We sell cleaning machines by catalogue to warehouses and factories, which want their floors swept at night without a driver.
We are a sheet-metal and welding shop, and need a driverless indoor floor sweeper that empties its own dirt container.

1. Volume: 100 a year. We have no steel moulds or press tools, and our deburring tumbler takes pieces up to 300 mm long.
2. Sweep at least 1.15 m wide in one pass, close along walls on either side, at 3.5 km/h or more.
3. Hold at least 100 litres and 110 kg of dirt.
4. Empty it into a 1,100-litre bin to EN 840: lid open, rim 1,250 mm above the floor, 1,070 mm deep. Emptying takes under a minute, under 2.5 m of headroom.
5. Parked size: up to 2.0 m long, 1.5 m wide and 1.7 m high.
6. Mass: up to 650 kg with batteries, container empty.
7. Turn round between walls 3.0 m apart, and climb a 10% ramp with a full container.
8. 24 V supply, like the rest of our range, with 2.63 kW installed. One charge lasts 3.5 hours at that power.
9. Charge unattended at our wireless wall station. Its pad is centred 520 mm above the floor and works 15 to 40 mm from the receiver.
10. Keep fine dust out of the air, with class M filters. Halls reach 30 °C.
11. People walk about, and docks have open edges. It must see people all round, lying ones included, to ISO 3691-4. Stop buttons must be in reach from the front and both sides.
12. One person changes brushes and filters with hand tools, without lifting the machine.

## Design

**What the bin decides**

The bin is the hardest item, so I start there. The dirt has to rise over a 1,250 mm rim and also travel well back over the bin. A mast under 1.7 m parked height would have to telescope, and would still need a second movement to carry the hopper backwards. Two swinging arms do both with one joint. I put their pivot 1,434 mm above the floor and make them 1,003 mm long between pivots. At 117° of lift the hopper's own pivot stands 1.94 m high and 0.87 m behind the arm pivot. As the hopper turns over there, its lowest corner passes at about 1.41 m, 0.16 m above the rim. Its heel rises to about 2.2 m.

On the way up the hopper swings about 0.8 m out behind the parked machine. So the sweeper raises it clear of the bin, then reverses up at a creep.

With all 110 kg still inside at the end of the tip, the dirt hangs 1.14 m behind the arm pivot: 110 × 9.81 × 1.14 = 1,230 N·m. Hopper and arms add about 420. Two 40 mm cylinders at 90 bar push 22.6 kN together, on a shortest lever of 99 mm, which gives 2.24 kN·m against 1.65 needed. Each arm is 10 mm S355 plate, 80 mm deep just past the cylinder's fork. Half the full moment there gives 825,000 / 10,667 = 77 MPa, where S355 yields at 355. The 20 mm pivot pins are bored for a screw. A cylinder's 8.3 kN on a lever of up to 12 mm bends them to about 140 MPa, which hardened C45 takes, as even normalised it yields above 300.

A third cylinder turns the hopper. Dirt at 273 mm from the tip axis needs 295 N·m and the empty hopper about 55, against 445 rated. A self-levelling valve keeps the hopper upright on the way.

**Staying on three wheels**

I choose one driven, steered wheel in front and two free wheels behind. Two driven rear wheels would also turn tightly, but a drive of this class is 196 mm long, and only 125 mm lies between the side wall and the tyre's outer face. The hopper would lose 142 of its 774 mm and drop from 115 to 94 litres.

Steering reaches ±95°. At 90° the machine turns about the middle of the rear axle: the brush sweeps a radius of 1.37 m and the tail 0.65 m, so 2.02 m of aisle is enough. Scrubbing the 76 mm tyre under 325 kg, half the mass limit, takes about 0.7 × 3,190 N × 19 mm = 42 N·m, and the steering gives 80.

At the mass limit with a full hopper, 760 kg on a 10% ramp needs 742 N plus about 149 N of rolling drag, or 134 N·m at the 150 mm wheel radius. The 900 W drive is rated at 105 and peaks at 260, so a long ramp would overheat it. Its maker must say how long it can give 134, and the buyer how long the ramps are.

The hopper fills the space between the rear wheels, so no axle can pass through. Each wheel has a C45 stub axle, and a 6 mm yoke arches over the hopper to tie the side walls together. If all 760 kg stood on the rear wheels, the 25 mm stub would see 3,730 N × 64 mm / 1,534 mm³ = 156 MPa, about half the yield of normalised C45.

Tipping backwards settles where the batteries go. Dirt at full reach is 1.27 m behind the rear axle: 140 kg·m. Eight 13.75 kg batteries, six over the steering head and two ahead of it, hold back 93 kg·m. Set 0.4 m ahead of the axle, they would hold only 44.

**From floor to hopper**

An 800 mm roller sweeps the middle, and two 520 mm side brushes reach 645 mm from the centre line, well outside the tyres. The roller throws the dirt over its top through a sloping mouth into the hopper behind. A 750 W motor drives it at 400 rpm through a V-belt, 63 to 118 mm, so its tips run at 6.3 m/s.

Brushes wear, so roller and side brushes hang on arms and links with spare travel: 39 mm and 33 mm beyond first touch. Self-locking actuators set the height. Their slotted eyes let a brush ride up over a hump. The roller assembly, about 23 kg on a 230 mm arm, needs at most 52 N·m of the actuator's 90.

Air follows the dirt into the hopper, turns round a baffle and rises through eight class M cartridges, 6.4 m² in all. A motor shakes them, and two 45° chutes drop the dust back into the hopper.

**Steel we can cut, a hood we can form**

At 100 a year the chassis is a weldment of laser-cut sheet: a 4 mm deck and bands in S235, with 6 mm side walls in S355. Pins, hubs and axles are turned. Outer sheet pieces go through the tumbler if they are under 300 mm; longer ones get their edges chamfered on a router. The hood is vacuum-formed 3 mm ABS, which needs only simple tools. The two brush guards have screw wells inside, so they justify one aluminium injection mould.

**Current, cables and eyes**

Traction, roller, side brushes, fan and steering add up to 2,400 W, which leaves 230 W for the electronics. At 24 V, 2.63 kW is 110 A, so the main leads are 25 mm², and two contactors in series switch the drives. The hydraulic pack runs while the sweeping drives rest. The wheel motor's cores pass down through the hollow steering gear. Cables loop at the brush links, and the tip cylinder's hoses take a free bow round the lift pivot.

Five laser scanners watch for people, three at 180 mm above the floor and two at 64 mm along the flanks. Five drop sensors watch the wheel tracks.

**Putting it together and opening it again**

The chassis, arm frame and hopper are welded, reamed and coated first. Nose sensors and towers follow, then the roller, steering unit, wheels and side brushes. Next come the hopper with its arms, the filter, the battery rack and electronics, and last the hood.

The roller leaves to the left after the lower door, one arm and a cover plate. Three screws free each side brush. Filter lid, fan and rear cover slide back as one after eight knobs and one plug. Two props hold the arms at 70° for work underneath.

**Check against the brief**

- Volume and tooling: met; the one injection mould is aluminium, and some rubber and foam is cut with steel-rule dies.
- Width: met, about 1.25 m with new side brushes pressed 5 mm down; they sweep to within about 20 mm of a wall. Their slanting bristles lose reach as they wear, down to about 1.16 m at the end of their travel, which is to be tested. Speed: met, 4.0 km/h.
- Hopper: 110 kg met, by the lifting sums above. It has 115 litres gross; whether 100 get in before dirt backs up at the mouth is to be tested.
- Bin: height and headroom met. Depth met: the dirt leaves the mouth 0.6 to 0.9 m behind the machine's tail. Time: about 17 s each way and 5 s for each tip make 44 s; with the creep up to the bin and away, to be tested.
- Size: met, about 1.75 × 1.29 × 1.51 m.
- Mass: met at the 485 kg budget. My estimate of the plate could bring it to 550, so it must be weighed.
- Turning: met. Ramp: within the drive's peak torque, but for how long is still open; grip to be tested.
- Supply: met, 24 V and 2.63 kW. Running time: met, 11.5 kWh / 2.63 kW = 4.4 h, and still 3.5 h once a fifth of the capacity has aged away.
- Charging: the receiver is centred at 522 mm, 13 mm behind the hood's face, so the pad has 2 to 27 mm outside. The side brushes reach 134 mm beyond that face, so the pad must stand out at least 107 mm from the wall. The buyer has yet to say whether it does; if not, the station needs a spacer behind it. Docking is to be tested. A full charge takes at least 12 h at 40 A.
- Dust: class M cartridges fitted; the whole machine is to be tested. Heat: 140 W in about 40 m³/h warms the electronics box by some 10 K, to be tested.
- Seeing people all round: missed by slivers about 50 mm wide beside the rear tyres, where a hand or foot on the floor could go unseen. Before release, one more safety-rated sensor on each side must be added to watch its sliver down to the floor, and tested; the model still lacks both these sensors. Conformity and stopping at edges are to be tested. Stop buttons: met, three, 1.0 to 1.1 m up: one 0.3 m behind the nose and one 0.2 m in from each side.
- Roller and filter changes: met. Side brushes: to be tested, as their screws are reached from below, with about 60 mm under the raised bristles.

The weak spot is dumping. I estimate 70 kg left on the front wheel and tipping at about 6°, still to be tested. Only that wheel has a brake. The controls therefore weigh the hopper early in the lift, and stop it above 115 kg or on a floor sloping over 1.5°. This holds for eight batteries; a build with fewer needs its own check.

design.py (build123d, millimetres) builds the pieces and their assembly, and ends with product, the parts list, where each made piece names the folder of its shop programs. Part 1 of 5:

FILE: design.py
"""X: to its left, y: to the rear, z: up."""
import functools
import math

from build123d import *


# ---------------------------------------------------------------- Drawing aids
SIDE, FRONT, PLAN = Plane.YZ, Plane.XZ, Plane.XY  # sketches read (y, z), (x, z) and (x, y)
ADD, CUT, KEEP = Mode.ADD, Mode.SUBTRACT, Mode.INTERSECT
CLEAR = {3: 3.4, 4: 4.5, 5: 5.5, 6: 6.6, 8: 9, 10: 11, 12: 13.5}  # ISO 273, medium
PITCH = {3: 0.5, 4: 0.7, 5: 0.8, 6: 1, 8: 1.25, 10: 1.5, 12: 1.75, 16: 2, 22: 1}
BEND_RADIUS = {1.5: 2, 2: 2, 3: 4, 4: 5, 6: 10, 8: 10, 15: 30}  # inside, by thickness
CLINCH = {3: (4.2, 6.3, 1.5), 4: (5.4, 7.9, 2), 5: (6.4, 8.7, 2), 6: (8.7, 11, 4)}  # self-clinching nuts: hole, body, height
NUT_HOLE = {thread: sizes[0] for thread, sizes in CLINCH.items()}
CUT_PLAY = 0.3  # of a laser-cut hole over what sits in it
BUSH_GRIP = 0.04  # of a bush over its H7 hole
SIDES, HAND = (1, -1), {1: "left", -1: "right"}
CENTRE = [(0, 0)]


def polar(radius, angle, centre=(0, 0)):
    return centre[0] + radius * math.cos(math.radians(angle)), centre[1] + radius * math.sin(math.radians(angle))


def ring_of(radius, count, start=0, centre=(0, 0)):
    return [polar(radius, start + 360 * k / count, centre) for k in range(count)]


def grid(us, vs):
    return [(u, v) for u in us for v in vs]


def both(half):
    """A symmetric outline from its right half."""
    return [*half, *((-u, *rest) for u, *rest in reversed(half))]


def outline(*corners, mode=ADD):
    """Adds a polygon to the open sketch. A third number rounds that corner."""
    points, marks = [Vector(c[0], c[1]) for c in corners], []
    for k, (corner, point) in enumerate(zip(corners, points)):
        if len(corner) < 3 or not corner[2]:
            marks.append([point])
            continue
        back, on = (points[k - 1] - point).normalized(), (points[(k + 1) % len(points)] - point).normalized()
        half = math.acos(back.dot(on)) / 2
        leg = corner[2] / math.tan(half)
        marks.append([point + back * leg, point + (back + on).normalized() * (corner[2] / math.sin(half) - corner[2]), point + on * leg])
    edges = []
    for here, after in zip(marks, marks[1:] + marks[:1]):
        if len(here) == 3:
            edges.append(Edge.make_three_point_arc(*here))
        if (after[0] - here[-1]).length > 1e-6:
            edges.append(Edge.make_line(here[-1], after[0]))
    face = Face(Wire(edges))
    add(face if face.normal_at().Z > 0 else -face, mode=mode)


def hull(*circles, mode=ADD):
    """Adds the outline that a taut band takes round circles (u, v, radius), given counter-clockwise."""
    ways = [math.degrees(math.atan2(b[1] - a[1], b[0] - a[0]) - math.acos((a[2] - b[2]) / math.dist(a[:2], b[:2]))) for a, b in zip(circles, circles[1:] + circles[:1])]
    edges = []
    for k, (here, after) in enumerate(zip(circles, circles[1:] + circles[:1])):
        turn = (ways[k] - ways[k - 1]) % 360
        edges.append(Edge.make_three_point_arc(*(polar(here[2], ways[k - 1] + turn * f, here) for f in (0, 0.5, 1))))
        edges.append(Edge.make_line(polar(here[2], ways[k], here), polar(after[2], ways[k], after)))
    add(Face(Wire(edges)), mode=mode)


def window(u0, u1, v0, v1, radius=0, mode=CUT):
    outline((u0, v0, radius), (u1, v0, radius), (u1, v1, radius), (u0, v1, radius), mode=mode)


def discs(diameter, places, mode=CUT):
    with Locations(*places):
        Circle(diameter / 2, mode=mode)


def slot(start, end, width, mode=CUT):
    run = Vector(*end) - Vector(*start)
    with Locations(Vector(*start) + run / 2):
        SlotCenterToCenter(run.length, width, rotation=math.degrees(math.atan2(run.Y, run.X)), mode=mode)


def folded(thickness, *line):
    """Adds the section of a folded sheet. The metal lies to the left of the line; a third number is a bend's inside radius."""
    points = [Vector(p[0], p[1]) for p in line]
    lefts = [Vector(a.Y - b.Y, b.X - a.X).normalized() for a, b in zip(points, points[1:])]
    near, far = [], []
    for k, (point, a, b) in enumerate(zip(points, lefts[:1] + lefts, lefts + lefts[-1:])):
        radii = (0, 0)
        if 0 < k < len(points) - 1:
            inner = line[k][2] if len(line[k]) > 2 else BEND_RADIUS[thickness]
            radii = (inner + thickness, inner) if a.cross(b).Z > 0 else (inner, inner + thickness)
        across = point + (a + b) * (thickness / (1 + a.dot(b)))
        near.append((point.X, point.Y, radii[0]))
        far.append((across.X, across.Y, radii[1]))
    outline(*near, *reversed(far))


def block(x0, x1, y0, y1, z0, z1, radius=0, mode=ADD):
    """Adds a block to the open part; radius rounds its upright edges."""
    box = Solid.make_box(x1 - x0, y1 - y0, z1 - z0, Plane((x0, y0, z0)))
    add(box.fillet(radius, box.edges().filter_by(Axis.Z)) if radius else box, mode=mode)


def rod(diameter, start, end, mode=ADD):
    run = Vector(end) - Vector(start)
    add(Solid.make_cylinder(diameter / 2, run.length, Plane(start, z_dir=run)), mode=mode)


def drill(diameter, plane, places, start, end, mode=CUT):
    """Holes square to a sketch plane, between two offsets from it."""
    add([Solid.make_cylinder(diameter / 2, abs(end - start), Plane(plane.from_local_coords((*p, min(start, end))), z_dir=plane.z_dir)) for p in places], mode=mode)


def turned(*profile, mode=ADD):
    """Adds a body of revolution about z, from (diameter, z) corners."""
    add(Solid.revolve(Face(Wire.make_polygon([(d / 2, 0, z) for d, z in profile])), 360, Axis.Z), mode=mode)


def keyway(bore, width, depth, z0, z1):
    block(0, bore / 2 + depth, -width / 2, width / 2, z0, z1, mode=CUT)


def toward(point, axis, across=None):
    """The place at a point whose z looks along an axis."""
    return Plane(point, x_dir=across, z_dir=axis).location


# ---------------------------------------------------------------- Axes and main sizes
BODY_HALF, NOSE_Y, CORNER_R = 510, -1180, 100
DECK_TOP, DECK_T, BAND_FOOT, BAND_T = 412, 4, 290, 4
DECK_UNDER, BAND_IN = DECK_TOP - DECK_T, BODY_HALF - BAND_T
WALL_IN, WALL_T, WALL_TAIL, BEAM_Y, BEAM_T = 414, 6, 295, -736, 6
WALL_OUT = WALL_IN + WALL_T
STEER_Y, FRONT_WHEEL_D, STEER_RANGE = -885, 300, 95
REAR_WHEEL_D, TYRE_IN, TYRE_W = 305, 465, 80
REAR_AXLE = (25, REAR_WHEEL_D / 2)
BRUSH_X, BRUSH_Y, BRUSH_Z, BRUSH_D, BRUSH_CAMBER, BRUSH_PITCH, BRUSH_DROP = 392, -1014, 196, 520, 3, 5, 22.5
ROLLER_D, ROLLER_W, ROLLER_DROP = 300, 800, 26
BRUSH_TOUCH, ROLLER_TOUCH = 14.5, 15.4  # new bristles meet the floor here; the rest of the drop takes up wear: 33 on the side brushes, 39 on the roller
# Each working height is a stored reading of its actuator's potentiometer. It is taught anew as the bristles wear: the brush is let down until its motor's current rises
ROLLER_PIVOT, ROLLER_AXIS, ROLLER_MOTOR = (-610, 215), (-380, 211), (-649, 327)
LIFT_PIVOT, TIP_PIVOT, LIFT_RANGE = (158, 1434), (213, 433), 118
HOPPER_FREE, DUMP_LIFT = 8, 117  # at the first lift the sinking hopper waits until its cylinder is shut; at the second it is tipped
RAM_FOOT, RAM_HEAD = (122, 600), (238, 1248)
TIP_X, TIP_ANCHOR, TIP_CRANK = -360, (373, 846), polar(110, 35, TIP_PIVOT)
TOWER_T, ARM_IN, ARM_T = 10, 475, 10
TOWER_OUT, ARM_MID, ARM_OUT = WALL_OUT + TOWER_T, ARM_IN + ARM_T / 2, ARM_IN + ARM_T
BULKHEAD_Y = -1173
FILTER_HALF, FILTER_FRONT, FILTER_BACK, FILTER_TOP, TUBE_SHEET_Z = 402, -275, 130, 901, 797
RIM_T, LID_GAP, LID_T = 4, 4, 3
LID_TOP = FILTER_TOP + RIM_T + LID_GAP + LID_T
STAY_Y, STAY_T = FILTER_FRONT, 5
CHIN_SCREWS, CROWN_SCREWS = grid((-72, 72), (583,)), grid((-25, 25), (1186,))
HINGE_AT, HINGE_Z, DOOR_SWING = (411, -40), 560, 75

# ---------------------------------------------------------------- Hood
HOOD_WALL = 3
LENS_WALL = 2
BOND = 0.05  # adhesive line
# Control nets of the skin. A line of DOOR_NET is one station, from the nose to the hinge. Its points run upward: hem, chamfer, cheek, waist,
# ledge, foot and head of the eye's socket, brow, shoulder, facet crease, rim of the display pocket, seam, and the margin that is trimmed off.
DOOR_NET = [
    [(70, -1222, 385), (70, -1224, 480), (70, -1229, 562), (70, -1241, 612), (70, -1260, 648), (70, -1265, 659), (70, -1271, 670), (70, -1277, 681), (70, -1283, 695), (70, -1287, 710), (68, -1279, 728), (62, -1268, 750), (40, -1250, 778)],
    [(170, -1221, 385), (170, -1223, 480), (170, -1227, 562), (165, -1237, 613), (162, -1258, 650), (162, -1258, 662), (161, -1262, 673), (161, -1271, 684), (160, -1276, 698), (158, -1278, 714), (146, -1262, 752), (126, -1233, 797), (85, -1205, 832)],
    [(265, -1215, 385), (265, -1217, 478), (260, -1219, 558), (248, -1218, 620), (245, -1231, 672), (242, -1224, 685), (239, -1222, 696), (240, -1233, 708), (235, -1239, 722), (228, -1243, 740), (185, -1205, 820), (132, -1142, 893), (88, -1122, 913)],
    [(370, -1201, 385), (368, -1205, 474), (345, -1200, 552), (315, -1175, 628), (314, -1171, 688), (300, -1155, 703), (294, -1144, 719), (304, -1154, 738), (294, -1168, 760), (279, -1190, 792), (226, -1125, 892), (163, -1056, 964), (115, -1042, 982)],
    [(468, -1172, 385), (476, -1176, 466), (425, -1146, 548), (374, -1102, 636), (374, -1090, 699), (354, -1073, 717), (346, -1055, 750), (363, -1070, 776), (355, -1085, 812), (334, -1106, 855), (272, -1043, 954), (204, -979, 1015), (158, -972, 1033)],
    [(504, -1085, 385), (514, -1088, 463), (478, -1060, 560), (412, -1022, 640), (414, -1015, 693), (392, -1002, 714), (379, -988, 775), (398, -1000, 803), (376, -1008, 846), (345, -1020, 906), (293, -964, 991), (232, -915, 1042), (188, -908, 1067)],
    [(502, -980, 385), (511, -980, 463), (503, -965, 585), (436, -940, 645), (441, -930, 687), (419, -923, 711), (406, -910, 800), (426, -920, 829), (398, -925, 885), (345, -930, 956), (302, -885, 1025), (252, -850, 1064), (210, -845, 1097)],
    [(502, -870, 385), (511, -870, 463), (511, -865, 606), (455, -845, 665), (456, -838, 703), (441, -835, 738), (434, -830, 826), (455, -836, 861), (415, -838, 935), (343, -835, 1006), (303, -805, 1060), (263, -780, 1084), (220, -778, 1125)],
    [(502, -770, 385), (511, -770, 463), (511, -765, 640), (464, -760, 700), (459, -758, 745), (455, -758, 775), (453, -755, 850), (474, -756, 889), (410, -756, 959), (328, -756, 1031), (307, -735, 1078), (269, -715, 1098), (228, -713, 1142)],
    [(502, -665, 385), (511, -665, 463), (511, -660, 680), (468, -660, 742), (463, -660, 778), (460, -660, 812), (464, -660, 866), (486, -660, 908), (410, -660, 976), (324, -660, 1051), (312, -645, 1105), (274, -630, 1118), (234, -630, 1165)],
    [(502, -490, 385), (511, -490, 463), (511, -480, 752), (474, -485, 815), (469, -485, 852), (468, -485, 878), (472, -485, 903), (487, -485, 939), (410, -485, 1007), (322, -485, 1084), (317, -485, 1141), (280, -475, 1152), (240, -475, 1200)],
    [(502, -345, 385), (511, -345, 463), (511, -350, 838), (480, -360, 876), (477, -345, 897), (476, -338, 916), (479, -330, 936), (488, -325, 967), (410, -325, 1035), (322, -325, 1112), (318, -335, 1164), (286, -335, 1182), (246, -335, 1230)],
    [(493, -295, 385), (502, -295, 463), (499, -300, 862), (483, -296, 892), (480, -294, 915), (479, -292, 937), (479, -290, 960), (487, -288, 990), (424, -282, 1064), (352, -282, 1146), (323, -285, 1170), (288, -285, 1193), (248, -285, 1240)],
    [(460, -215, 385), (468, -215, 463), (466, -215, 870), (461, -215, 900), (459, -215, 925), (457, -215, 948), (455, -215, 972), (452, -215, 1010), (447, -215, 1100), (385, -215, 1143), (335, -215, 1177), (292, -215, 1208), (252, -215, 1252)],
    [(420, -130, 385), (420, -130, 463), (420, -130, 870), (420, -130, 900), (420, -130, 925), (420, -130, 948), (420, -130, 972), (420, -130, 1010), (420, -130, 1104), (372, -140, 1146), (330, -150, 1184), (290, -155, 1218), (250, -160, 1260)],
    [(420, -5, 385), (420, -5, 463), (420, -5, 870), (420, -5, 900), (420, -5, 925), (420, -5, 948), (420, -5, 972), (420, -5, 1010), (420, -5, 1108), (372, -30, 1152), (330, -55, 1192), (290, -75, 1226), (250, -90, 1268)],
]
# How far the blend of each line reaches to either side; 0 is a smooth line
DOOR_LINES = [0, 14, 45, 40, 13, 0, 0, 18, 0, 20, 16, 0, 0]
DOOR_STATIONS = [0, 0, 0, 0, 0, 0, 0, 0, 0, 0, 0, 14, 14, 25, 14, 0]
DOOR_PULL = (0.93, -0.3, 0.2)
# Half of the centre panel: a line is one station, from the chin to the crown; its points run outward from the middle
PANEL_NET = [
    [(0, -1228, 520), (55, -1228, 520), (100, -1227, 520), (150, -1225, 520), (203, -1222, 520), (255, -1217, 520)],
    [(0, -1233, 565), (55, -1233, 565), (100, -1232, 565), (150, -1230, 565), (200, -1227, 565), (255, -1220, 565)],
    [(0, -1238, 613), (50, -1238, 613), (90, -1237, 613), (130, -1236, 613), (175, -1232, 613), (235, -1220, 613)],
    [(0, -1268, 670), (40, -1268, 670), (75, -1268, 670), (105, -1267, 670), (140, -1265, 670), (200, -1253, 670)],
    [(0, -1289, 706), (40, -1289, 706), (70, -1288, 706), (98, -1287, 706), (128, -1284, 706), (185, -1272, 706)],
    [(0, -1247, 796), (40, -1247, 796), (70, -1246, 796), (98, -1243, 796), (128, -1238, 795), (185, -1223, 791)],
    [(0, -1142, 900), (45, -1142, 900), (75, -1142, 900), (105, -1142, 899), (140, -1142, 894), (200, -1135, 880)],
    [(0, -1005, 1010), (70, -1005, 1010), (105, -1005, 1010), (150, -1005, 1010), (198, -1010, 1007), (252, -1005, 981)],
    [(0, -850, 1092), (100, -850, 1092), (130, -850, 1095), (200, -850, 1108), (260, -854, 1071), (300, -854, 1032)],
    [(0, -720, 1148), (102, -720, 1148), (124, -720, 1160), (198, -718, 1184), (274, -716, 1101), (308, -713, 1062)],
    [(0, -585, 1193), (102, -585, 1193), (120, -585, 1214), (186, -588, 1238), (280, -581, 1133), (314, -579, 1094)],
    [(0, -425, 1229), (99, -425, 1229), (116, -425, 1252), (184, -425, 1263), (286, -426, 1167), (321, -426, 1130)],
    [(0, -392, 1244), (94, -392, 1244), (114, -392, 1260), (184, -392, 1268), (287, -393, 1174), (322, -393, 1137)],
    [(0, -250, 1268), (74, -250, 1268), (107, -250, 1283), (184, -250, 1285), (291, -251, 1204), (328, -251, 1172)],
    [(0, -205, 1276), (67, -205, 1276), (105, -205, 1292), (186, -205, 1299), (294, -206, 1220), (331, -206, 1188)],
    [(0, -135, 1287), (58, -135, 1287), (102, -135, 1302), (186, -135, 1306), (297, -136, 1234), (334, -136, 1202)],
]
PANEL_LINES = [0, 0, 0, 12, 12, 0, 12, 12, 0, 0, 0]
PANEL_STATIONS = [0, 0, 0, 0, 16, 0, 0, 0, 0, 0, 0, 12, 12, 16, 14, 0]
PANEL_PULL = (0, -0.64, 0.77)
SEAM = [(202, -1224, 556), (167, -1235, 615), (134, -1263, 669), (122, -1280, 708), (124, -1234, 790), (135, -1141, 890), (163, -1056, 962), (204, -978, 1013), (250, -860, 1061), (271, -701, 1104), (282, -481, 1154), (291, -240, 1205)]
# The door's edge follows the seam, about 2 clear of the panel
DOOR_EDGE = [(294, -238, 1201), (282, -479, 1150), (271, -699, 1100), (250, -858, 1057), (206, -975, 1010), (162, -1059, 956), (135, -1147, 880), (130, -1204, 820), (124, -1241, 777),
             (117, -1259, 751), (119, -1272, 728), (122, -1277, 713), (127, -1275, 699), (129, -1264, 679), (153, -1248, 645), (167, -1233, 617), (188, -1224, 582), (205, -1221, 554)]
HEM_Z = DECK_TOP + 6
ARCH = [(285, -1214, 547), (345, -1203, 524), (402, -1189, 490), (445, -1171, 450), (474, -1152, HEM_Z)]
HEM = [(x, y, HEM_Z) for x, y in ((502, -1085), (506, -980), (506, -345), (497, -295), (463, -215), (424, -140), (420, -52))]
DOOR_BACK = [(420, -52, 1088), (444, -185, 1090), (440, -215, 1098), (420, -230, 1117), (385, -232, 1142), (335, -232, 1174)]
CROWN = [(292, -205, 1218), (184, -172, 1298), (100, -165, 1296), (0, -180, 1280)]
EYE_TOP = [(246, -1218, 697), (298, -1149, 723), (351, -1060, 762), (410, -914, 813), (435, -828, 841)]
EYE_FOOT = [(440, -842, 770), (436, -878, 724), (422, -935, 705), (397, -1008, 708), (359, -1079, 713), (303, -1158, 706)]
EYE_WINDOW = [(300, -1143, 722), (352, -1058, 754), (408, -925, 795), (426, -870, 806), (428, -885, 742), (416, -945, 716), (394, -1010, 716), (356, -1080, 717), (305, -1148, 710)]  # behind the eye, for its lamp and lidar
DISPLAY_AT, DISPLAY_NORMAL = (398, -492, 1016), (0.653, -0.131, 0.746)
DISPLAY_SIZE = (262, 136)


def blend(points, reaches, steps):
    """Points along the cubic B-spline of a control line. A point with a reach is a crease, rounded over that distance."""
    poles = [points[0] * 2 - points[1]]
    for k, (point, reach) in enumerate(zip(points, reaches)):
        near = [point + (points[j] - point) * min(reach / (points[j] - point).length, 0.33 if reaches[j] else 0.55) for j in (k - 1, k + 1) if reach]
        poles += [*near[:1], point, *near[1:]]
    poles.append(points[-1] * 2 - points[-2])
    spans, ts = zip(poles, poles[1:], poles[2:], poles[3:]), [k / steps for k in range(steps)]
    return [(a * (1 - t) ** 3 + b * (3 * t**3 - 6 * t**2 + 4) + c * (3 * (t + t**2 - t**3) + 1) + d * t**3) / 6 for a, b, c, d in spans for t in ts] + points[-1:]


@functools.cache
def skin_points(name, depth):
    """The door's or the centre panel's surface, at a depth under the skin."""
    if depth:
        grid, out = skin_points(name, 0), []
        for i, row in enumerate(grid):
            before, after = grid[max(i - 1, 0)], grid[min(i + 1, len(grid) - 1)]
            along = [(after[j] - p).normalized() + (p - before[j]).normalized() if 0 < i < len(grid) - 1 else after[j] - before[j] for j, p in enumerate(row)]
            across = [(row[j + 1] - p).normalized() + (p - row[j - 1]).normalized() if 0 < j < len(row) - 1 else row[min(j + 1, len(row) - 1)] - row[max(j - 1, 0)] for j, p in enumerate(row)]
            out.append([p - u.cross(v).normalized() * depth for p, u, v in zip(row, along, across)])
        return out
    if name == "door":
        net, lines, stations = DOOR_NET, DOOR_LINES, DOOR_STATIONS
    else:
        net, lines, stations = [row[:0:-1] + [(-x, y, z) for x, y, z in row] for row in PANEL_NET], PANEL_LINES, PANEL_STATIONS
    sections = [blend([Vector(p) for p in row], lines, 3) for row in net]
    return [list(row) for row in zip(*(blend(list(line), stations, 2) for line in zip(*sections)))]


def pull_plane(pull, turn=0):
    """The frame in which a hood piece is formed and trimmed: z is the pull."""
    level = Plane((0, 0, 0), x_dir=Vector(0, 0, 1).cross(Vector(pull)), z_dir=pull)
    return Plane((0, 0, 0), x_dir=level.from_local_coords(polar(1, turn)), z_dir=pull)


DOOR_FRAME, PANEL_FRAME = pull_plane(DOOR_PULL, 12), pull_plane(PANEL_PULL)
DISPLAY_FRAME = Plane(DISPLAY_AT, x_dir=Vector(0, 6, 1) - Vector(DISPLAY_NORMAL).normalized() * Vector(0, 6, 1).dot(Vector(DISPLAY_NORMAL).normalized()), z_dir=DISPLAY_NORMAL)
TRIM_DEPTH = (300, 1500)  # between these heights along the pull lies every hood piece


@functools.cache
def skin(name, depth):
    """The lofted surface, in its forming frame."""
    frame = DOOR_FRAME if name == "door" else PANEL_FRAME
    lines = [[frame.to_local_coords(p) for p in line] for line in zip(*skin_points(name, depth))]
    return Shell.make_loft([Wire([Edge.make_spline(line, parameters=list(range(len(line))))]) for line in lines]).face()


def trim_line(frame, *runs):
    """A closed trim line seen along the pull: each run of points is a spline, and straight lines join the runs."""
    flat = [[Vector(*tuple(frame.to_local_coords(Vector(p)))[:2], TRIM_DEPTH[0]) for p in run] for run in runs]
    edges = []
    for run, after in zip(flat, flat[1:] + flat[:1]):
        if len(run) > 1:
            edges.append(Edge.make_spline(run))
        if (after[0] - run[-1]).length > 0.01:
            edges.append(Edge.make_line(run[-1], after[0]))
    return Wire(edges)


def flipped(points):
    return [(-x, y, z) for x, y, z in reversed(points)]


def rounded_trim(frame, points, radius):
    corners = trim_line(frame, *([p] for p in points))
    return Face(corners).fillet_2d(radius, corners.vertices()).outer_wire()


@functools.cache
def trim(name):
    """The routed outline of a hood piece, with its windows."""
    if name == "panel":
        return Face(trim_line(PANEL_FRAME, SEAM[:3], SEAM[2:], *([p] for p in CROWN + flipped(CROWN[:-1])), flipped(SEAM[2:]), flipped(SEAM[:3])))
    if name == "eye":
        return Face(trim_line(DOOR_FRAME, EYE_TOP, [EYE_TOP[-1], *EYE_FOOT, EYE_TOP[0]]))
    rim = trim_line(DOOR_FRAME, DOOR_EDGE[:5], DOOR_EDGE[4:], [DOOR_EDGE[-1], *ARCH], *([p] for p in HEM), DOOR_BACK[:1], DOOR_BACK[1:])
    screen = [DISPLAY_FRAME.from_local_coords((u * DISPLAY_SIZE[0] / 2, v * DISPLAY_SIZE[1] / 2)) for u, v in ((1, 1), (-1, 1), (-1, -1), (1, -1))]
    return Face(rim, [rounded_trim(DOOR_FRAME, screen, 7), rounded_trim(DOOR_FRAME, EYE_WINDOW, 7)])


def formed(name, surface, outside, inside):
    with BuildPart() as shell:
        extrude(trim(name), amount=TRIM_DEPTH[1] - TRIM_DEPTH[0], dir=(0, 0, 1))
        add(Solid.extrude(skin(surface, outside), (0, 0, 2000)), mode=CUT)
        add(Solid.extrude(skin(surface, inside), (0, 0, -2000)), mode=CUT)
    return shell.part


@functools.cache
def make_left_hood_door():
    return formed("door", "door", 0, HOOD_WALL)


def make_right_hood_door():
    with BuildPart() as door:
        mirror(make_left_hood_door(), about=Plane.YZ)
    return door.part


@functools.cache
def make_left_eye():
    return formed("eye", "door", -BOND - LENS_WALL, -BOND)


def make_right_eye():
    with BuildPart() as eye:
        mirror(make_left_eye(), about=Plane.YZ)
    return eye.part


def on_panel(y):
    """The place on the centre panel's middle line at y, looking out of it."""
    plumb = Axis(PANEL_FRAME.to_local_coords(Vector(0, y, 0)), PANEL_FRAME.to_local_coords(Vector(0, 0, 1)))
    point, normal = skin("panel", 0).find_intersection_points(plumb)[0]
    return toward(point, normal * math.copysign(1, normal.Z), (1, 0, 0))


FRONT_STOP_Y = -1003
BUTTON_HOLE = 22.3  # IEC 60947-5-1


def make_centre_panel():
    with BuildPart() as panel:
        add(formed("panel", "panel", 0, HOOD_WALL))
        with Locations(on_panel(FRONT_STOP_Y)):
            Cylinder(BUTTON_HOLE / 2, 20, mode=CUT)
    return panel.part


def outside_panel():
    return PANEL_FRAME.location * Solid.extrude(skin("panel", HOOD_WALL + BOND), (0, 0, 300))


TAPPING_PILOT = 3.3  # for 4.2 screws in PA12
CHIN_TOP = 598


def make_chin_block():
    with BuildPart() as chin:
        block(-90, 90, -1250, BULKHEAD_Y, 568, CHIN_TOP)
        add(outside_panel(), mode=CUT)
        for x in (-28, 28):
            block(x - 24, x + 24, BULKHEAD_Y - 44, BULKHEAD_Y - 6, 574, 610, 5, CUT)
        drill(TAPPING_PILOT, FRONT, CHIN_SCREWS, -BULKHEAD_Y, 18 - BULKHEAD_Y)
    return chin.part


PANEL_RIB_X, PANEL_RIB_T, PANEL_RIB_ARCS = 56, 6, 100


@functools.cache
def make_panel_rib():
    """Bonded on edge under the centre panel, from the chin block to the crown block."""
    cut = SIDE.offset(PANEL_RIB_X + PANEL_RIB_T)
    line = (PANEL_FRAME.location * skin("panel", HOOD_WALL + 2 * BOND)).intersect(Face.make_rect(4000, 4000, cut)).edges()[0]
    back = sorted((tuple(line.position_at(k / (2 * PANEL_RIB_ARCS)))[1:] for k in range(2 * PANEL_RIB_ARCS + 1)), key=lambda p: p[1])
    with BuildPart() as rib:
        with BuildSketch(SIDE):
            with BuildLine():
                for k in range(PANEL_RIB_ARCS):
                    ThreePointArc(*back[2 * k : 2 * k + 3])
                Polyline(back[-1], (back[-1][0], back[0][1]), back[0])
            make_face()
            outline((-1300, CHIN_TOP + BOND), (-1182, CHIN_TOP + BOND), (-1222, 700, 80), (-1195, 770, 200), (-1105, 868, 600), (-975, 968, 600), (-835, 1050, 600), (-570, 1148, 600), (STAY_Y, 1212, 100), (STAY_Y + 36, 1218),
                    (STAY_Y + 36, 1400), (-1300, 1400), mode=KEEP)
        extrude(amount=PANEL_RIB_T / 2, both=True)
    return rib.part


def make_crown_block():
    with BuildPart() as crown:
        block(BOND - PANEL_RIB_X, PANEL_RIB_X - BOND, STAY_Y, STAY_Y + 36, 1170, 1300)
        add(outside_panel(), mode=CUT)
        block(7 - PANEL_RIB_X, PANEL_RIB_X - 7, STAY_Y + 5, STAY_Y + 50, 1202, 1248, mode=CUT)
        drill(TAPPING_PILOT, FRONT, CROWN_SCREWS, -STAY_Y, -STAY_Y - 18)
    return crown.part


COVER_HALF, COVER_FRONT, COVER_BACK, COVER_FLANGE = 406, -203, 136, 22
SHOULDER_H, HUMP_H, COVER_DRAFT, HUMP_DRAFT = 185, 312, 3, 8
HUMP_HALF, HUMP_FRONT, HUMP_BACK = 322, -158, 92
COVER_SCREWS = grid((-300, 300), (COVER_FRONT - 14, COVER_BACK + 14))
REAR_STOPS, KEY_SWITCH = grid((356, -356), (-118,)), (-356, -30)  # the right one and the key
COVER_VENTS, COVER_ENTRIES = grid(range(-210, 211, 35), (60, 95, 130)), grid((255,), (63,))


def frustum(half, front, back, z0, z1, draft, corner, edge):
    lean = (z1 - z0) * math.tan(math.radians(draft))
    with BuildPart() as body:
        for z, inset in ((z0, 0), (z1, lean)):
            with BuildSketch(PLAN.offset(z)):
                window(inset - half, half - inset, front + inset, back - inset, mode=ADD)
        loft(ruled=True)
        fillet([e for e in body.edges() if z0 + 1 < e.center().Z < z1 - 1], corner)
        fillet(body.faces().sort_by(Axis.Z)[-1].edges(), edge)
    return body.part


def cover_body(inset):
    """The rear cover's outer shape, or at an inset that of its forming tool."""
    top, level = SHOULDER_H - inset, HOOD_WALL - inset
    with BuildPart() as body:
        add(frustum(COVER_HALF - inset, COVER_FRONT + inset, COVER_BACK - inset, -5, top, COVER_DRAFT, 32 - inset, 20 - inset))
        add(frustum(HUMP_HALF - inset, HUMP_FRONT + inset, HUMP_BACK - inset, SHOULDER_H - 5, HUMP_H - inset, HUMP_DRAFT, 85 - inset, 66 - inset))
        block(-COVER_HALF - 60, COVER_HALF + 60, COVER_FRONT - 60, COVER_BACK + 60, -20, level)
        at = lambda z, reach: [e for e in body.edges() if abs(e.center().Z - z) < 0.01 and e.bounding_box().size.Z < 0.1 and abs(e.center().X) < reach[0] and reach[1] < e.center().Y < reach[2]]
        fillet(at(top, (HUMP_HALF + 1, HUMP_FRONT - 1, HUMP_BACK + 1)), 8 + inset)
        fillet(at(level, (COVER_HALF + 1, COVER_FRONT - 1, COVER_BACK + 1)), 4 + inset)
    return body.part


def make_rear_cover():
    with BuildPart() as cover:
        add(cover_body(0))
        block(-COVER_HALF - 6, COVER_HALF + 6, COVER_FRONT - COVER_FLANGE, COVER_BACK + COVER_FLANGE, 0, HUMP_H + 1, mode=KEEP)
        add(cover_body(HOOD_WALL), mode=CUT)
        drill(CLEAR[5], PLAN, COVER_SCREWS, -1, 6)
        drill(BUTTON_HOLE, PLAN, [*REAR_STOPS, KEY_SWITCH], SHOULDER_H - 10, SHOULDER_H + 1)
        drill(20, FRONT, COVER_VENTS, -COVER_BACK - 2, 20 - COVER_BACK)
        drill(25, FRONT, COVER_ENTRIES, -COVER_FRONT + 2, -COVER_FRONT - 20)
    return cover.part


# ---------------------------------------------------------------- Chassis: one weldment of laser-cut steel
MOTOR_OFFSET = 120  # steering pinion, ahead of the steering axis
HEAD_SCREWS = grid((-88, 88), (-155, -60, 78))  # about the steering axis
# The batteries lie as far forward as the hood allows, to balance the raised hopper: six on a shelf over the steering head, two on the deck ahead of it
BATTERY, BATTERY_INSERTS, BAY, BAY_Y = (260, 168, 211), grid((-50, 50), (22,)), 176, -752
BATTERY_FACE, NOSE_BATTERY = 310, (360, -1032)  # their outer faces
RACK_X, RACK_FRONT, RACK_BACK, RACK_TOP, SHELF_Z = 262, -942, -488, 860, 633
RACK_Y, SHELF_TOP = (RACK_FRONT + RACK_BACK) / 2, SHELF_Z + 3
RACK_SCREWS = grid((-RACK_X - 17, RACK_X + 17), (RACK_Y - 190, RACK_Y + 190))
STRAP_FEET = grid((20,), (-25, 25))  # from the middle of a battery's outer face
PACK_Y, PACK_FEET = -790, grid((-160, 160), (-72, 72))
FRONT_LIDAR_Y, LIDAR_SCREWS = -1136, grid((0,), (-20, 20))
CATCH_AT, CATCH_EARS = (470, -765), grid((0,), (-16, 16))
REST_AT, REST_EARS, REST_H = (474, -818), grid((0,), (-18, 18)), 60
COIL_AT, COIL_FEET = (-462, -590), grid((0,), (-90, 90))
ISOLATOR_AT, ISOLATOR, FUSE_AT, MAIN_FUSE = (345, -405), (70, 70, 60), (215, -395), (60, 90, 40)  # width, depth, height
LEAD_HOLE = 40  # the holes below
NOSE_HOLE, BRUSH_HOLE, ROLLER_HOLE, REAR_HOLE, HOSE_HOLE = (62, -1085), (410, -800), (100, -560), (470, -420), (470, -350)
HOPPER_WAY = 396  # behind the axle yoke, deck and filter box are cut back this far to each side, so that the hopper rises upright
AIR_WINDOW = (-140, -24)  # the air rises here from the hopper into the filter box
ROLLER_RAM_X, ROLLER_RAM_TOP, ROLLER_RAM_FOOT = 215, (-700, 386), (-700, 180)
RIB_X = 119
POST_X, POST_W, POST_DEPTH, POST_FOOT, POST_TOP = 161, 82, 34, 322, 600
FOOT_SCREWS = grid((-18, 18), (303,))
HANGER_SCREWS = grid((-25, 25), (345, 367))
DOOR_SCREWS = [(-866, 270), (-128, 270)]
LASHING_SCREW, TAIL_FOOT = (96, 344), 329  # the lashing eye hangs free under the tail of the band
FLANK_SENSORS, SOUNDER_AT = [(-960, 345), (-483, 342)], (-93, 342)
TOWER_SCREWS, TOWER_DOWELS = grid((104, 156), (235, 375)), grid((130,), (220, 392))
AXLE_SCREWS = ring_of(31, 4, 45)
COVER_KNOBS = [(-552, 100), (-196, 100), (-196, 215)]
FLAP_SCREWS = (-360, -120, 120, 360)
CHEEK = [(114, 345, 10), (14, DECK_TOP + 14, 10), (24, 490, 20), (150, 570, 20)]  # rear edge of the band's cheek, which carries the lift cylinder's foot
CHEEK_Y, CHEEK_FRONT, CHEEK_T, CHEEK_PIN_AT = -36, -72, 10, (-18, 612)


def shifted(places, by):
    return [(u + by[0], v + by[1]) for u, v in places]


def mirrored(places):
    """Places on the left, and then the same on the right."""
    return [(s * x, y) for s in SIDES for x, y in places]


def ears(size):
    return grid((0,), (-size[1] / 2 - 7, size[1] / 2 + 7))


DECK_NUTS = RACK_SCREWS + mirrored(shifted(STRAP_FEET, NOSE_BATTERY)) + shifted(COIL_FEET, COIL_AT) + shifted(PACK_FEET, (0, PACK_Y))
DECK_LEADS = mirrored([NOSE_HOLE, BRUSH_HOLE, ROLLER_HOLE, REAR_HOLE, HOSE_HOLE])
DECK_EARS = shifted(ears(ISOLATOR), ISOLATOR_AT) + shifted(ears(MAIN_FUSE), FUSE_AT)


def make_deck():
    with BuildPart() as deck:
        with BuildSketch(PLAN):
            outline(*both([(BAND_IN, NOSE_Y + BAND_T, CORNER_R - BAND_T), (BAND_IN, CHEEK_FRONT), (BAND_IN - CHEEK_T, CHEEK_FRONT), (BAND_IN - CHEEK_T, 30), (WALL_OUT, 30, 3), (WALL_OUT, FILTER_BACK + 6),
                           (HOPPER_WAY, FILTER_BACK + 6, 3), (HOPPER_WAY, YOKE_Y + 2 * WALL_T, 6)]))
            window(-370, 370, AIR_WINDOW[0] + 2, AIR_WINDOW[1], 20)
            for s in SIDES:
                window(s * 294, s * 362, -932, BEAM_Y + 4, 3)  # brush bracket and actuator
            discs(64, [(0, STEER_Y)])
            discs(84, [(0, STEER_Y - MOTOR_OFFSET)])
            discs(LEAD_HOLE, DECK_LEADS)
            discs(CLEAR[4], shifted(LIDAR_SCREWS, (0, FRONT_LIDAR_Y)))
            discs(CLEAR[8], shifted(HEAD_SCREWS, (0, STEER_Y)))
            discs(NUT_HOLE[6], DECK_NUTS)
            discs(4, DECK_EARS + mirrored(shifted(CATCH_EARS, CATCH_AT) + shifted(REST_EARS, REST_AT)))
        extrude(amount=DECK_T)
    return deck.part


def make_front_plate():
    half = BODY_HALF - CORNER_R - 12
    with BuildPart() as plate:
        with BuildSketch(FRONT):
            outline(*both([(28, 266, 3), (28, BAND_FOOT, 3), (124, BAND_FOOT, 3), (124, 264, 3), (200, 264, 3), (200, BAND_FOOT, 3), (half, BAND_FOOT), (half, DECK_TOP)]))
            discs(CLEAR[6], HANGER_SCREWS + [(0, 312)] + grid((-184, -150, -14, 14, 150, 184), (277,)) + grid((-368, 368), (312,)))
            discs(NUT_HOLE[6], [(s * POST_X + x, z) for s in SIDES for x, z in FOOT_SCREWS])
        extrude(amount=BAND_T)
    return plate.part


@functools.cache
def make_left_band():
    with BuildPart() as band:
        with BuildSketch(PLAN.offset(250)):
            folded(BAND_T, (BODY_HALF - CORNER_R - 12, NOSE_Y), (BODY_HALF, NOSE_Y, CORNER_R - BAND_T), (BODY_HALF, 160))
        extrude(amount=480)
        with BuildSketch(SIDE):
            tabs = [corner for y, z in DOOR_SCREWS for corner in ((y - 14, BAND_FOOT, 3), (y - 14, z - 14, 4), (y + 14, z - 14, 4), (y + 14, BAND_FOOT, 3))]
            outline((NOSE_Y - 1, BAND_FOOT), *tabs, (0, BAND_FOOT), (50, TAIL_FOOT, 20), (CHEEK[0][0], TAIL_FOOT, 6), *CHEEK, (CHEEK[-1][0], 724, 4), (CHEEK_Y, 724, 4), (CHEEK_Y, DECK_TOP, 6), (NOSE_Y - 1, DECK_TOP))
            discs(REAR_WHEEL_D + 28, [REAR_AXLE])
            slot(*shifted(grid((-12, 12), (0,)), FLANK_SENSORS[0]), 34)
            slot((-704, 306), (-704, 318), 22)
            discs(30, [FLANK_SENSORS[1], SOUNDER_AT])
            discs(CLEAR[6], [(-797, 334), (-339, 334), (-957, 312), (-14, 686), CHEEK_PIN_AT, (74, 610)])
            discs(NUT_HOLE[6], DOOR_SCREWS)
            discs(CLEAR[8], [LASHING_SCREW])
            discs(20, [RAM_FOOT])  # H7, reamed after welding
        extrude(amount=BODY_HALF + 1, mode=KEEP)
    return band.part


def make_right_band():
    with BuildPart() as band:
        mirror(make_left_band(), about=Plane.YZ)
    return band.part


def make_cheek_plate():
    """Doubles the cheek on its inside, from the wheel arch to the cylinder's foot pin."""
    foot, top = TAIL_FOOT, RAM_FOOT[1] + 25
    with BuildPart() as plate:
        with BuildSketch(SIDE):
            outline((CHEEK_FRONT, foot, 6), (CHEEK[0][0], foot, 6), *CHEEK, (CHEEK[-1][0], top, 28), (110, top, 30), (CHEEK_Y, 545, 20), (CHEEK_Y, DECK_TOP, 6), (CHEEK_FRONT, DECK_TOP))
            discs(8, [LASHING_SCREW])
            discs(20, [RAM_FOOT])  # H7, reamed after welding
        extrude(amount=CHEEK_T / 2, both=True)
    return plate.part


def make_lashing_lug():
    with BuildPart() as lug:
        with BuildSketch(PLAN):
            slot((0, 0), (0, -26), 34, ADD)
            discs(CLEAR[8], [(0, 0)])
            discs(16, [(0, -26)])
        extrude(amount=6)
    return lug.part


def make_cross_beam():
    with BuildPart() as beam:
        with BuildSketch(FRONT):
            window(-BAND_IN, BAND_IN, 296, DECK_UNDER, mode=ADD)
            discs(50, grid((-240, 0, 240), (352,)))
        extrude(amount=BEAM_T)
    return beam.part


def make_deck_rib():
    with BuildPart() as rib:
        with BuildSketch(SIDE):
            window(NOSE_Y + BAND_T, BEAM_Y, 338, DECK_UNDER, mode=ADD)
        extrude(amount=BEAM_T / 2, both=True)
    return rib.part


def swung(point, pivot, angle):
    return polar(math.dist(point, pivot), math.degrees(math.atan2(point[1] - pivot[1], point[0] - pivot[0])) + angle, pivot)


# The roller motor's square flange passes here, at any drop of the arms and any take-up of the belt
MOTOR_WINDOW = [(-722, 310, 10), (-612, 260, 20), (-576, 274, 30), (-528, 325, 20), (-588, DECK_UNDER - WALL_T, 20), (-655, DECK_UNDER - WALL_T, 60), (-690, 389, 10)]


def make_side_wall():
    y, reach = ROLLER_AXIS[0], ROLLER_D / 2 + 5
    with BuildPart() as wall:
        with BuildSketch(SIDE):
            outline((BEAM_Y + BEAM_T, DECK_UNDER), (BEAM_Y + BEAM_T, 240, 20), (-690, FLANK_SCANNER_Z + 8, 10), (-602, FLANK_SCANNER_Z + 8, 6), (-602, 55, 15), (y - reach, 55), (y - reach, 365, reach), (y + reach, 365, reach), (y + reach, 55),
                    (-110, 55, 20), (-40, 95, 40), (100, 95, 30), (180, 108, 30), (WALL_TAIL, 108, 5), (WALL_TAIL, 128, 5), (180, 165, 15), (180, DECK_UNDER, 5))
            outline(*MOTOR_WINDOW, mode=CUT)
            discs(28, [ROLLER_PIVOT])  # H7, reamed after welding, like the dowel holes
            discs(8, TOWER_DOWELS)
            discs(30 + CUT_PLAY, [REAR_AXLE])
            discs(CLEAR[8], shifted(AXLE_SCREWS, REAR_AXLE))
            discs(6, COVER_KNOBS + BRACKET_SCREWS)
            discs(CLEAR[12], TOWER_SCREWS)
        extrude(amount=WALL_T / 2, both=True)
    return wall.part


YOKE_Y, YOKE_HALF, YOKE_TOP, YOKE_FOOT, PAD_T = 72, 456, 472, 100, 8
YOKE_HOLES = grid((-300, 0, 300), ((YOKE_TOP + DECK_TOP) / 2,))  # on its neutral line: it is screwed down by them while its edges are broken


def make_axle_yoke():
    """The rear axle's beam. It arches over the hopper, and its legs rib the side walls beside the stub axles."""
    with BuildPart() as yoke:
        with BuildSketch(FRONT):
            outline(*both([(YOKE_HALF, YOKE_TOP, 40), (YOKE_HALF, YOKE_FOOT + 40, 20), (WALL_OUT + 15, YOKE_FOOT, 5), (WALL_OUT, YOKE_FOOT), (WALL_OUT, DECK_TOP)]))
            discs(CLEAR[6], YOKE_HOLES)
        extrude(amount=-WALL_T)
    return yoke.part


def make_axle_pad():
    """Doubles the side wall on its inside, from the stub axle to the yoke."""
    with BuildPart() as pad:
        with BuildSketch(SIDE):
            window(REAR_AXLE[0] - 50, YOKE_Y + 18, YOKE_FOOT + 3, REAR_AXLE[1] + 60, 15, ADD)
            discs(CLEAR[8], shifted(AXLE_SCREWS, REAR_AXLE))
        extrude(amount=PAD_T / 2, both=True)
    return pad.part


TUNNEL_Y, TUNNEL_T, FLAP_Z = -566, 3, 80
THROAT_Y, THROAT_KNEE, THROAT_ANGLE, SEAL_GAP = -212, 246, 37, 10
THROAT = Plane((0, THROAT_Y, THROAT_KNEE), x_dir=(1, 0, 0), z_dir=(0, *polar(1, THROAT_ANGLE + 90)))  # its y runs up the slope
MOUTH_HALF, MOUTH_FOOT, MOUTH_HEAD = 362, 44, 228


def make_tunnel_front():
    with BuildPart() as front:
        with BuildSketch(SIDE):
            folded(TUNNEL_T, (TUNNEL_Y, FLAP_Z - 16), (TUNNEL_Y, 255), (-460, DECK_UNDER - 1.7))
        extrude(amount=WALL_IN, both=True)
        drill(NUT_HOLE[6], FRONT, grid(FLAP_SCREWS, (FLAP_Z,)), -TUNNEL_Y - 5, -TUNNEL_Y + 5)
    return front.part


def make_throat_plate():
    slope = (DECK_UNDER - THROAT_KNEE - TUNNEL_T * math.cos(math.radians(THROAT_ANGLE))) / math.sin(math.radians(THROAT_ANGLE))
    with BuildPart() as throat:
        with BuildSketch(SIDE):
            folded(TUNNEL_T, (THROAT_Y, FLAP_Z - 16), (THROAT_Y, THROAT_KNEE), polar(slope, THROAT_ANGLE, (THROAT_Y, THROAT_KNEE)))
        extrude(amount=WALL_IN, both=True)
        with BuildSketch(THROAT):
            window(-MOUTH_HALF, MOUTH_HALF, MOUTH_FOOT, MOUTH_HEAD, 15, ADD)
        extrude(amount=5, both=True, mode=CUT)
        drill(NUT_HOLE[6], FRONT, grid(FLAP_SCREWS, (FLAP_Z,)), -THROAT_Y - 5, -THROAT_Y + 5)
    return throat.part


BAFFLE = Plane((0, AIR_WINDOW[0], DECK_UNDER), x_dir=(-1, 0, 0), z_dir=(0, -1, -1))  # its y runs down the slope


def make_baffle():
    """Splits the hopper's mouth. Dirt and air go in under it; the air turns round its tongue and comes out over it, where the filter's dust slides in."""
    to_throat = -THROAT.to_local_coords(BAFFLE.origin).Z / THROAT.z_dir.dot(BAFFLE.y_dir)
    with BuildPart() as baffle:
        with BuildSketch(PLAN):
            outline(*both([(WALL_IN, 0), (WALL_IN, to_throat - 3.5), (MOUTH_HALF - 6, to_throat - 3.5, 3), (MOUTH_HALF - 6, to_throat + 50, 10)]))
        extrude(amount=2)
    return baffle.part


def make_mouth_seal():
    with BuildPart() as seal:
        with BuildSketch(PLAN):
            window(-MOUTH_HALF - 20, MOUTH_HALF + 20, MOUTH_FOOT - 20, MOUTH_HEAD + 20, 15, ADD)
            window(-MOUTH_HALF, MOUTH_HALF, MOUTH_FOOT, MOUTH_HEAD, 15)
        extrude(amount=15)  # the hopper squeezes it to SEAL_GAP
    return seal.part


def make_actuator_lug():
    with BuildPart() as lug:
        with BuildSketch(SIDE):
            outline((-28, DECK_UNDER - ROLLER_RAM_TOP[1]), (-14, -16, 14), (14, -16, 14), (28, DECK_UNDER - ROLLER_RAM_TOP[1]))
            discs(8, [(0, 0)])
        extrude(amount=-10)
    return lug.part


PANE_HALF, PANE_FOOT, PANE_HEAD = 92, 428, 540


def make_bulkhead():
    knee, facet = 402, polar(82, 36)
    with BuildPart() as bulkhead:
        with BuildSketch(PLAN.offset(DECK_TOP)):
            folded(2, (-knee - facet[0], BULKHEAD_Y + facet[1]), (-knee, BULKHEAD_Y, 30), (knee, BULKHEAD_Y, 30), (knee + facet[0], BULKHEAD_Y + facet[1]))
        extrude(amount=200)
        with BuildSketch(FRONT.offset(1000)):
            outline(*both([(480, DECK_TOP), (480, 496), (388, 496), (380, 530, 10), (290, 575, 40), (150, POST_TOP, 40)]))
            window(-PANE_HALF, PANE_HALF, PANE_FOOT, PANE_HEAD, 14)
            discs(CLEAR[4], CHIN_SCREWS)
        extrude(amount=200, mode=KEEP)
    return bulkhead.part


def make_front_pane():
    with BuildPart() as pane:
        with BuildSketch(FRONT):
            window(-PANE_HALF - 12, PANE_HALF + 12, PANE_FOOT - 10, PANE_HEAD + 10, 20, ADD)
        extrude(amount=-3)
    return pane.part

def make_post():
    with BuildPart() as post:
        with BuildSketch(PLAN):
            folded(3, (-POST_W / 2, 0), (-POST_W / 2, -POST_DEPTH), (POST_W / 2, -POST_DEPTH), (POST_W / 2, 0))
        extrude(amount=POST_TOP - POST_FOOT)
    return post.part


def make_post_foot():
    with BuildPart() as foot:
        with BuildSketch(SIDE):
            folded(3, (0, BAND_FOOT + 2), (0, POST_FOOT), (-POST_DEPTH, POST_FOOT))
        extrude(amount=POST_W / 2, both=True)
        drill(CLEAR[6], FRONT, FOOT_SCREWS, -1, 5)
    return foot.part


DOOR_TOP, DOOR_CREASE, DOOR_FOOT, DOOR_TUCK, DOOR_KNEE = 286, 175, 76, 24, -800


@functools.cache
def make_left_lower_door():
    nose, knee = Vector(0, -926, DOOR_TOP), Vector(0, DOOR_KNEE, DOOR_CREASE + 5)
    lower = Plane((BODY_HALF, 0, DOOR_CREASE), x_dir=(0, 1, 0), z_dir=(DOOR_CREASE - DOOR_FOOT, 0, -DOOR_TUCK))
    along = (knee - nose).normalized()
    with BuildPart() as door:
        with BuildSketch(FRONT.offset(80)):
            folded(2, (BODY_HALF, DOOR_TOP), (BODY_HALF, DOOR_CREASE), (BODY_HALF - DOOR_TUCK, DOOR_FOOT))
        extrude(amount=860)
        with BuildSketch(SIDE):
            outline((nose.Y, nose.Z), (knee.Y, knee.Z), (knee.Y, 0), (-150, 0), (-150, knee.Z), (-88, DOOR_TOP))
            discs(CLEAR[6], DOOR_SCREWS)
            discs(5, [(-826, 248), (-796, 204)])
        extrude(amount=BODY_HALF + 5, mode=KEEP)
        with BuildSketch(lower):
            outline((knee.Y, -6), (knee.Y - 5, -6), (knee.Y - 5, -120), (-700, -120))
        extrude(amount=6, both=True, mode=CUT)
        with BuildSketch(Plane(nose + along * 14, x_dir=(1, 0, 0), z_dir=along)):  # splash flange behind the side brush
            folded(2, (BODY_HALF + 2, -10), (BODY_HALF + 2, 5), (WALL_OUT + 14, 5))
        extrude(amount=(knee - nose).length - 20)
    return door.part


def make_right_lower_door():
    with BuildPart() as door:
        mirror(make_left_lower_door(), about=Plane.YZ)
    return door.part


# ---------------------------------------------------------------- Steering and wheels
HEAD_T, SLEW_OD, SLEW_ID, SLEW_W, SLEW_SEAT = 20, 165, 80, 22, 6
SLEW_BORE = SLEW_OD + 0.1
SLEW_OUTER, SLEW_INNER = ring_of(74, 10), ring_of(48.5, 10, 18)
STEER_MOTOR_SCREWS = ring_of(33, 4, 45)
MODULE, WHEEL_TEETH, PINION_TEETH, BACKLASH = 2, 100, 20, 0.12
SLEW_Z = DECK_UNDER - HEAD_T + SLEW_SEAT - SLEW_W
GEAR_Z, FORK_T, FORK_LEG = SLEW_Z - 22, 15, -83
DRIVE_SCREWS, WHEEL_BOLTS = ring_of(78, 6), ring_of(56, 6)


def make_steering_head():
    with BuildPart() as head:
        block(-104, 104, -172, 100, 0, HEAD_T, 15)
        drill(130, PLAN, [(0, 0)], 0, HEAD_T)
        drill(SLEW_BORE, PLAN, [(0, 0)], 0, SLEW_SEAT)  # seat of the bearing
        drill(50, PLAN, [(0, -MOTOR_OFFSET)], 0, HEAD_T)  # H7 pilot of the gear motor
        drill(5, PLAN, SLEW_OUTER, 0, HEAD_T)
        drill(8, PLAN, HEAD_SCREWS, 0, HEAD_T)
        drill(CLEAR[6], PLAN, shifted(STEER_MOTOR_SCREWS, (0, -MOTOR_OFFSET)), 0, HEAD_T)
    return head.part


def make_slewing_outer_ring():
    with BuildPart() as ring:
        turned((124.4, 0), (SLEW_OD, 0), (SLEW_OD, SLEW_W - 0.8), (SLEW_OD - 1.6, SLEW_W), (124.4, SLEW_W), (124.4, 15), (132, 11), (124.4, 7))
        drill(CLEAR[5], PLAN, SLEW_OUTER, 0, SLEW_W)
        drill(9.5, PLAN, SLEW_OUTER, 0, 5.4)
    return ring.part


def make_slewing_inner_ring():
    with BuildPart() as ring:
        turned((SLEW_ID, 0), (124.2, 0), (124.2, 7.1), (131.7, 11), (124.2, 14.9), (124.2, SLEW_W), (SLEW_ID, SLEW_W))
        drill(5, PLAN, SLEW_INNER, 0, SLEW_W)
    return ring.part


def involute_teeth(teeth):
    """Adds a spur gear's outline to the open sketch: 20 degrees, a tooth on +x."""
    pitch = MODULE * teeth / 2
    base, tip, root = pitch * math.cos(math.radians(20)), pitch + MODULE, pitch - 1.25 * MODULE
    roll = lambda r: math.tan(math.acos(base / r)) - math.acos(base / r)
    half = lambda r: math.degrees((math.pi * MODULE / 2 - BACKLASH) / (2 * pitch) + roll(pitch) - roll(max(r, base)))
    low = max(base, root + 0.35 * MODULE)
    radii, foot = (low, (low + tip) / 2, tip), half(low) + math.degrees(0.25 * MODULE / root)
    edges = []
    for k in range(teeth):
        at, step = 360 * k / teeth, 360 / teeth
        rise, fall = [polar(r, at - half(r)) for r in radii], [polar(r, at + half(r)) for r in reversed(radii)]
        edges += [Edge.make_line(polar(root, at - foot), rise[0]), Edge.make_three_point_arc(*rise), Edge.make_three_point_arc(rise[-1], polar(tip, at), fall[0]),
                  Edge.make_three_point_arc(*fall), Edge.make_line(fall[-1], polar(root, at + foot)), Edge.make_line(polar(root, at + foot), polar(root, at + step - foot))]
    add(Face(Wire(edges)))


GEAR_BLANK = [(50, 0), (MODULE * (WHEEL_TEETH + 2), 0), (MODULE * (WHEEL_TEETH + 2), 18), (112, 18), (112, 22), (79.98, 22), (79.98, 27.2), (78.4, 28), (50, 28)]
PINION_BLANK = [(16, 0), (MODULE * (PINION_TEETH + 2), 0), (MODULE * (PINION_TEETH + 2), 24), (16, 24)]


def make_steering_gear():
    with BuildPart() as gear:
        with BuildSketch(PLAN):
            involute_teeth(WHEEL_TEETH)
            discs(50, [(0, 0)])
        extrude(amount=18)
        turned((50, 18), *GEAR_BLANK[3:])
        drill(CLEAR[5], PLAN, SLEW_INNER, 0, 28)
    return gear.part


def make_steering_pinion():
    with BuildPart() as pinion:
        with BuildSketch(PLAN):
            involute_teeth(PINION_TEETH)
            discs(16, [(0, 0)])
        extrude(amount=24)
        keyway(16, 5, 2.3, 0, 24)  # DIN 6885
    return pinion.part


def make_fork():
    axle = FRONT_WHEEL_D / 2
    with BuildPart() as fork:
        with BuildSketch(FRONT):
            folded(FORK_T, (66, GEAR_Z), (FORK_LEG - FORK_T, GEAR_Z), (FORK_LEG - FORK_T, axle - 96))
        extrude(amount=96, both=True)
        with BuildSketch(PLAN.offset(GEAR_Z - 26)):
            outline((66, -66, 45), (66, 66, 45), (-32, 66, 20), (-52, 46), (-100, 46), (-100, -46), (-52, -46), (-32, -66, 20))
        top = extrude(amount=30, mode=Mode.PRIVATE)
        with BuildSketch(SIDE.offset(-100)):
            outline((-46, GEAR_Z - 26), (-46, GEAR_Z - 46), (-94, axle + 50, 40), (-94, axle - 94, 90), (94, axle - 94, 90), (94, axle + 50, 40), (46, GEAR_Z - 46), (46, GEAR_Z - 26))
        leg = extrude(amount=30, mode=Mode.PRIVATE)
        add(top + leg, mode=KEEP)
        drill(50, PLAN, [(0, 0)], GEAR_Z - FORK_T - 2, GEAR_Z + 1)
        drill(CLEAR[5], PLAN, SLEW_INNER, GEAR_Z - FORK_T - 2, GEAR_Z + 1)
        drill(126 + CUT_PLAY, SIDE, [(0, axle)], -100, -70)
        drill(CLEAR[8], SIDE, shifted(DRIVE_SCREWS, (0, axle)), -100, -70)
    return fork.part


def make_wheel_drive():
    """Brake and encoder cap, motor, mounting flange and planetary gear, along the wheel's axis."""
    with BuildPart() as drive:
        turned((0, -136), (74, -136), (80, -133), (80, -120), (120, -120), (126, -117), (126, FORK_LEG), (172, FORK_LEG), (172, FORK_LEG + 14), (138, FORK_LEG + 14),
               (138, -30), (148, -26), (148, 6), (144, 8), (60.1, 8), (60.1, -30), (0, -30))
        for z in (-114, -107, -100):  # cooling grooves
            turned((120, z), (130, z), (130, z + 4), (120, z + 4), mode=CUT)
        drill(8, PLAN, DRIVE_SCREWS, FORK_LEG, FORK_LEG + 14)
        block(-16, 16, 36, 58, -133, -119)  # plug
    return drive.part


def make_wheel_drive_hub():
    with BuildPart() as hub:
        turned((0, -29.9), (60, -29.9), (60, 9), (136, 9), (136, 24), (63.9, 24), (63.9, 44), (60, 46), (34, 46), (34, 58), (30, 60), (0, 60))
        drill(10, PLAN, WHEEL_BOLTS, 9, 24)
    return hub.part


def make_front_rim():
    with BuildPart() as rim:
        turned((64, 24), (196, 24), (196, -38), (208, -38), (208, 36), (160, 36), (150, 32), (64, 32))
        drill(CLEAR[10], PLAN, WHEEL_BOLTS, 24, 37)
    return rim.part


def tyre(diameter, bore, width, shoulder, notches, notch_w, notch_l):
    with BuildPart() as rubber:
        with BuildSketch(FRONT):
            outline((bore / 2, -width / 2), (diameter / 2, -width / 2, shoulder), (diameter / 2, width / 2, shoulder), (bore / 2, width / 2))
        revolve(axis=Axis.Z)
        for s in SIDES:  # staggered notches in both shoulders
            with Locations((0, 0, s * (width - notch_l) / 2)), PolarLocations(diameter / 2, notches, 90 * (1 + s) / notches + 180 / notches / 2):
                Box(12, notch_w, notch_l + 0.2, mode=CUT)
    return rubber.part


def make_front_tyre():
    return tyre(FRONT_WHEEL_D, 208, 76, 5, 16, 9, 32)


def make_rear_tyre():
    return tyre(REAR_WHEEL_D, 196, TYRE_W, 12, 36, 5, 36)


# The rear wheel's pieces are drawn outward from the side wall's outer face
DISH, RIM_BOLTS, HUB_FROM, HUB_TO = 77, ring_of(50, 5, 90), 21, 86


def make_rear_rim():
    near, far = TYRE_IN - WALL_OUT, TYRE_IN + TYRE_W - WALL_OUT
    with BuildPart() as rim:
        turned((64.2, DISH), (146, DISH), (146, near + 14), (176, near + 10), (190, near), (196, near), (196, far), (188, far), (182, far - 8), (166, far - 10), (156, far - 16), (150, DISH + 4), (64.2, DISH + 4))
        drill(CLEAR[8], PLAN, RIM_BOLTS, DISH, DISH + 5)
    return rim.part


WHEEL_SEAT, ROLLER_SEAT = 52 - 0.02, 47 - 0.02
AXLE_PROFILE = [(0, -5.5), (29, -5.5), (30, -5), (30, 0), (80, 0), (80, 10), (32, 10), (32, HUB_FROM), (25, HUB_FROM), (25, HUB_TO - 1.5), (23, HUB_TO - 0.5), (0, HUB_TO - 0.5)]
REAR_HUB_PROFILE = [(53, HUB_FROM), (66, HUB_FROM), (66, DISH - 12), (120, DISH - 12), (120, DISH), (64, DISH), (64, HUB_TO - 0.8), (62.4, HUB_TO), (53, HUB_TO),
                    (WHEEL_SEAT, HUB_TO - 0.5), (WHEEL_SEAT, HUB_TO - 15), (46, HUB_TO - 15), (46, HUB_FROM + 15), (WHEEL_SEAT, HUB_FROM + 15), (WHEEL_SEAT, HUB_FROM + 0.5)]  # N7 seats of two 6205


def make_stub_axle():
    with BuildPart() as axle:
        turned(*AXLE_PROFILE)
        drill(CLEAR[8], PLAN, AXLE_SCREWS, 0, 10)
        drill(10, PLAN, [(0, 0)], HUB_TO - 24.5, HUB_TO)
    return axle.part


def make_rear_hub():
    with BuildPart() as hub:
        turned(*REAR_HUB_PROFILE)
        drill(8, PLAN, RIM_BOLTS, DISH - 12, DISH)
    return hub.part


# ---------------------------------------------------------------- Side brushes
GUARD_R, GUARD_TOP_R, GUARD_KNEE, GUARD_H, GUARD_WALL, GUARD_DRAFT = 127, 100, 52, 100, 3, 1.5
GUARD_ROUND, WELL_ROUND = GUARD_WALL / 2, 1  # inside radii under the roof, and round the screws' heads
CARRIER_X, CARRIER_T, CARRIER_TOP = -58, 8, 26
GUARD_POSTS, WELL_D, BRUSH_MOTOR_SCREWS = [(60, 0), (14, 58), (14, -58)], 16, ring_of(30, 4, 45)
CARRIER_PINS, LINK_L, LINK_T, BRUSH_RAM_L = [(0, 125), (0, 180)], 250, 8, 181
LINK_FRONT = [swung(p, (0, 0), BRUSH_PITCH) for p in CARRIER_PINS]
LINK_BACK = shifted(LINK_FRONT, (LINK_L, 0))
BRUSH_RAM_FOOT = (LINK_FRONT[1][0] + LINK_L / 2, LINK_FRONT[1][1])
BRUSH_RAM_TOP, BRUSH_RAM_X = (BRUSH_RAM_FOOT[0], BRUSH_RAM_FOOT[1] + BRUSH_RAM_L), CARRIER_X - 19.6
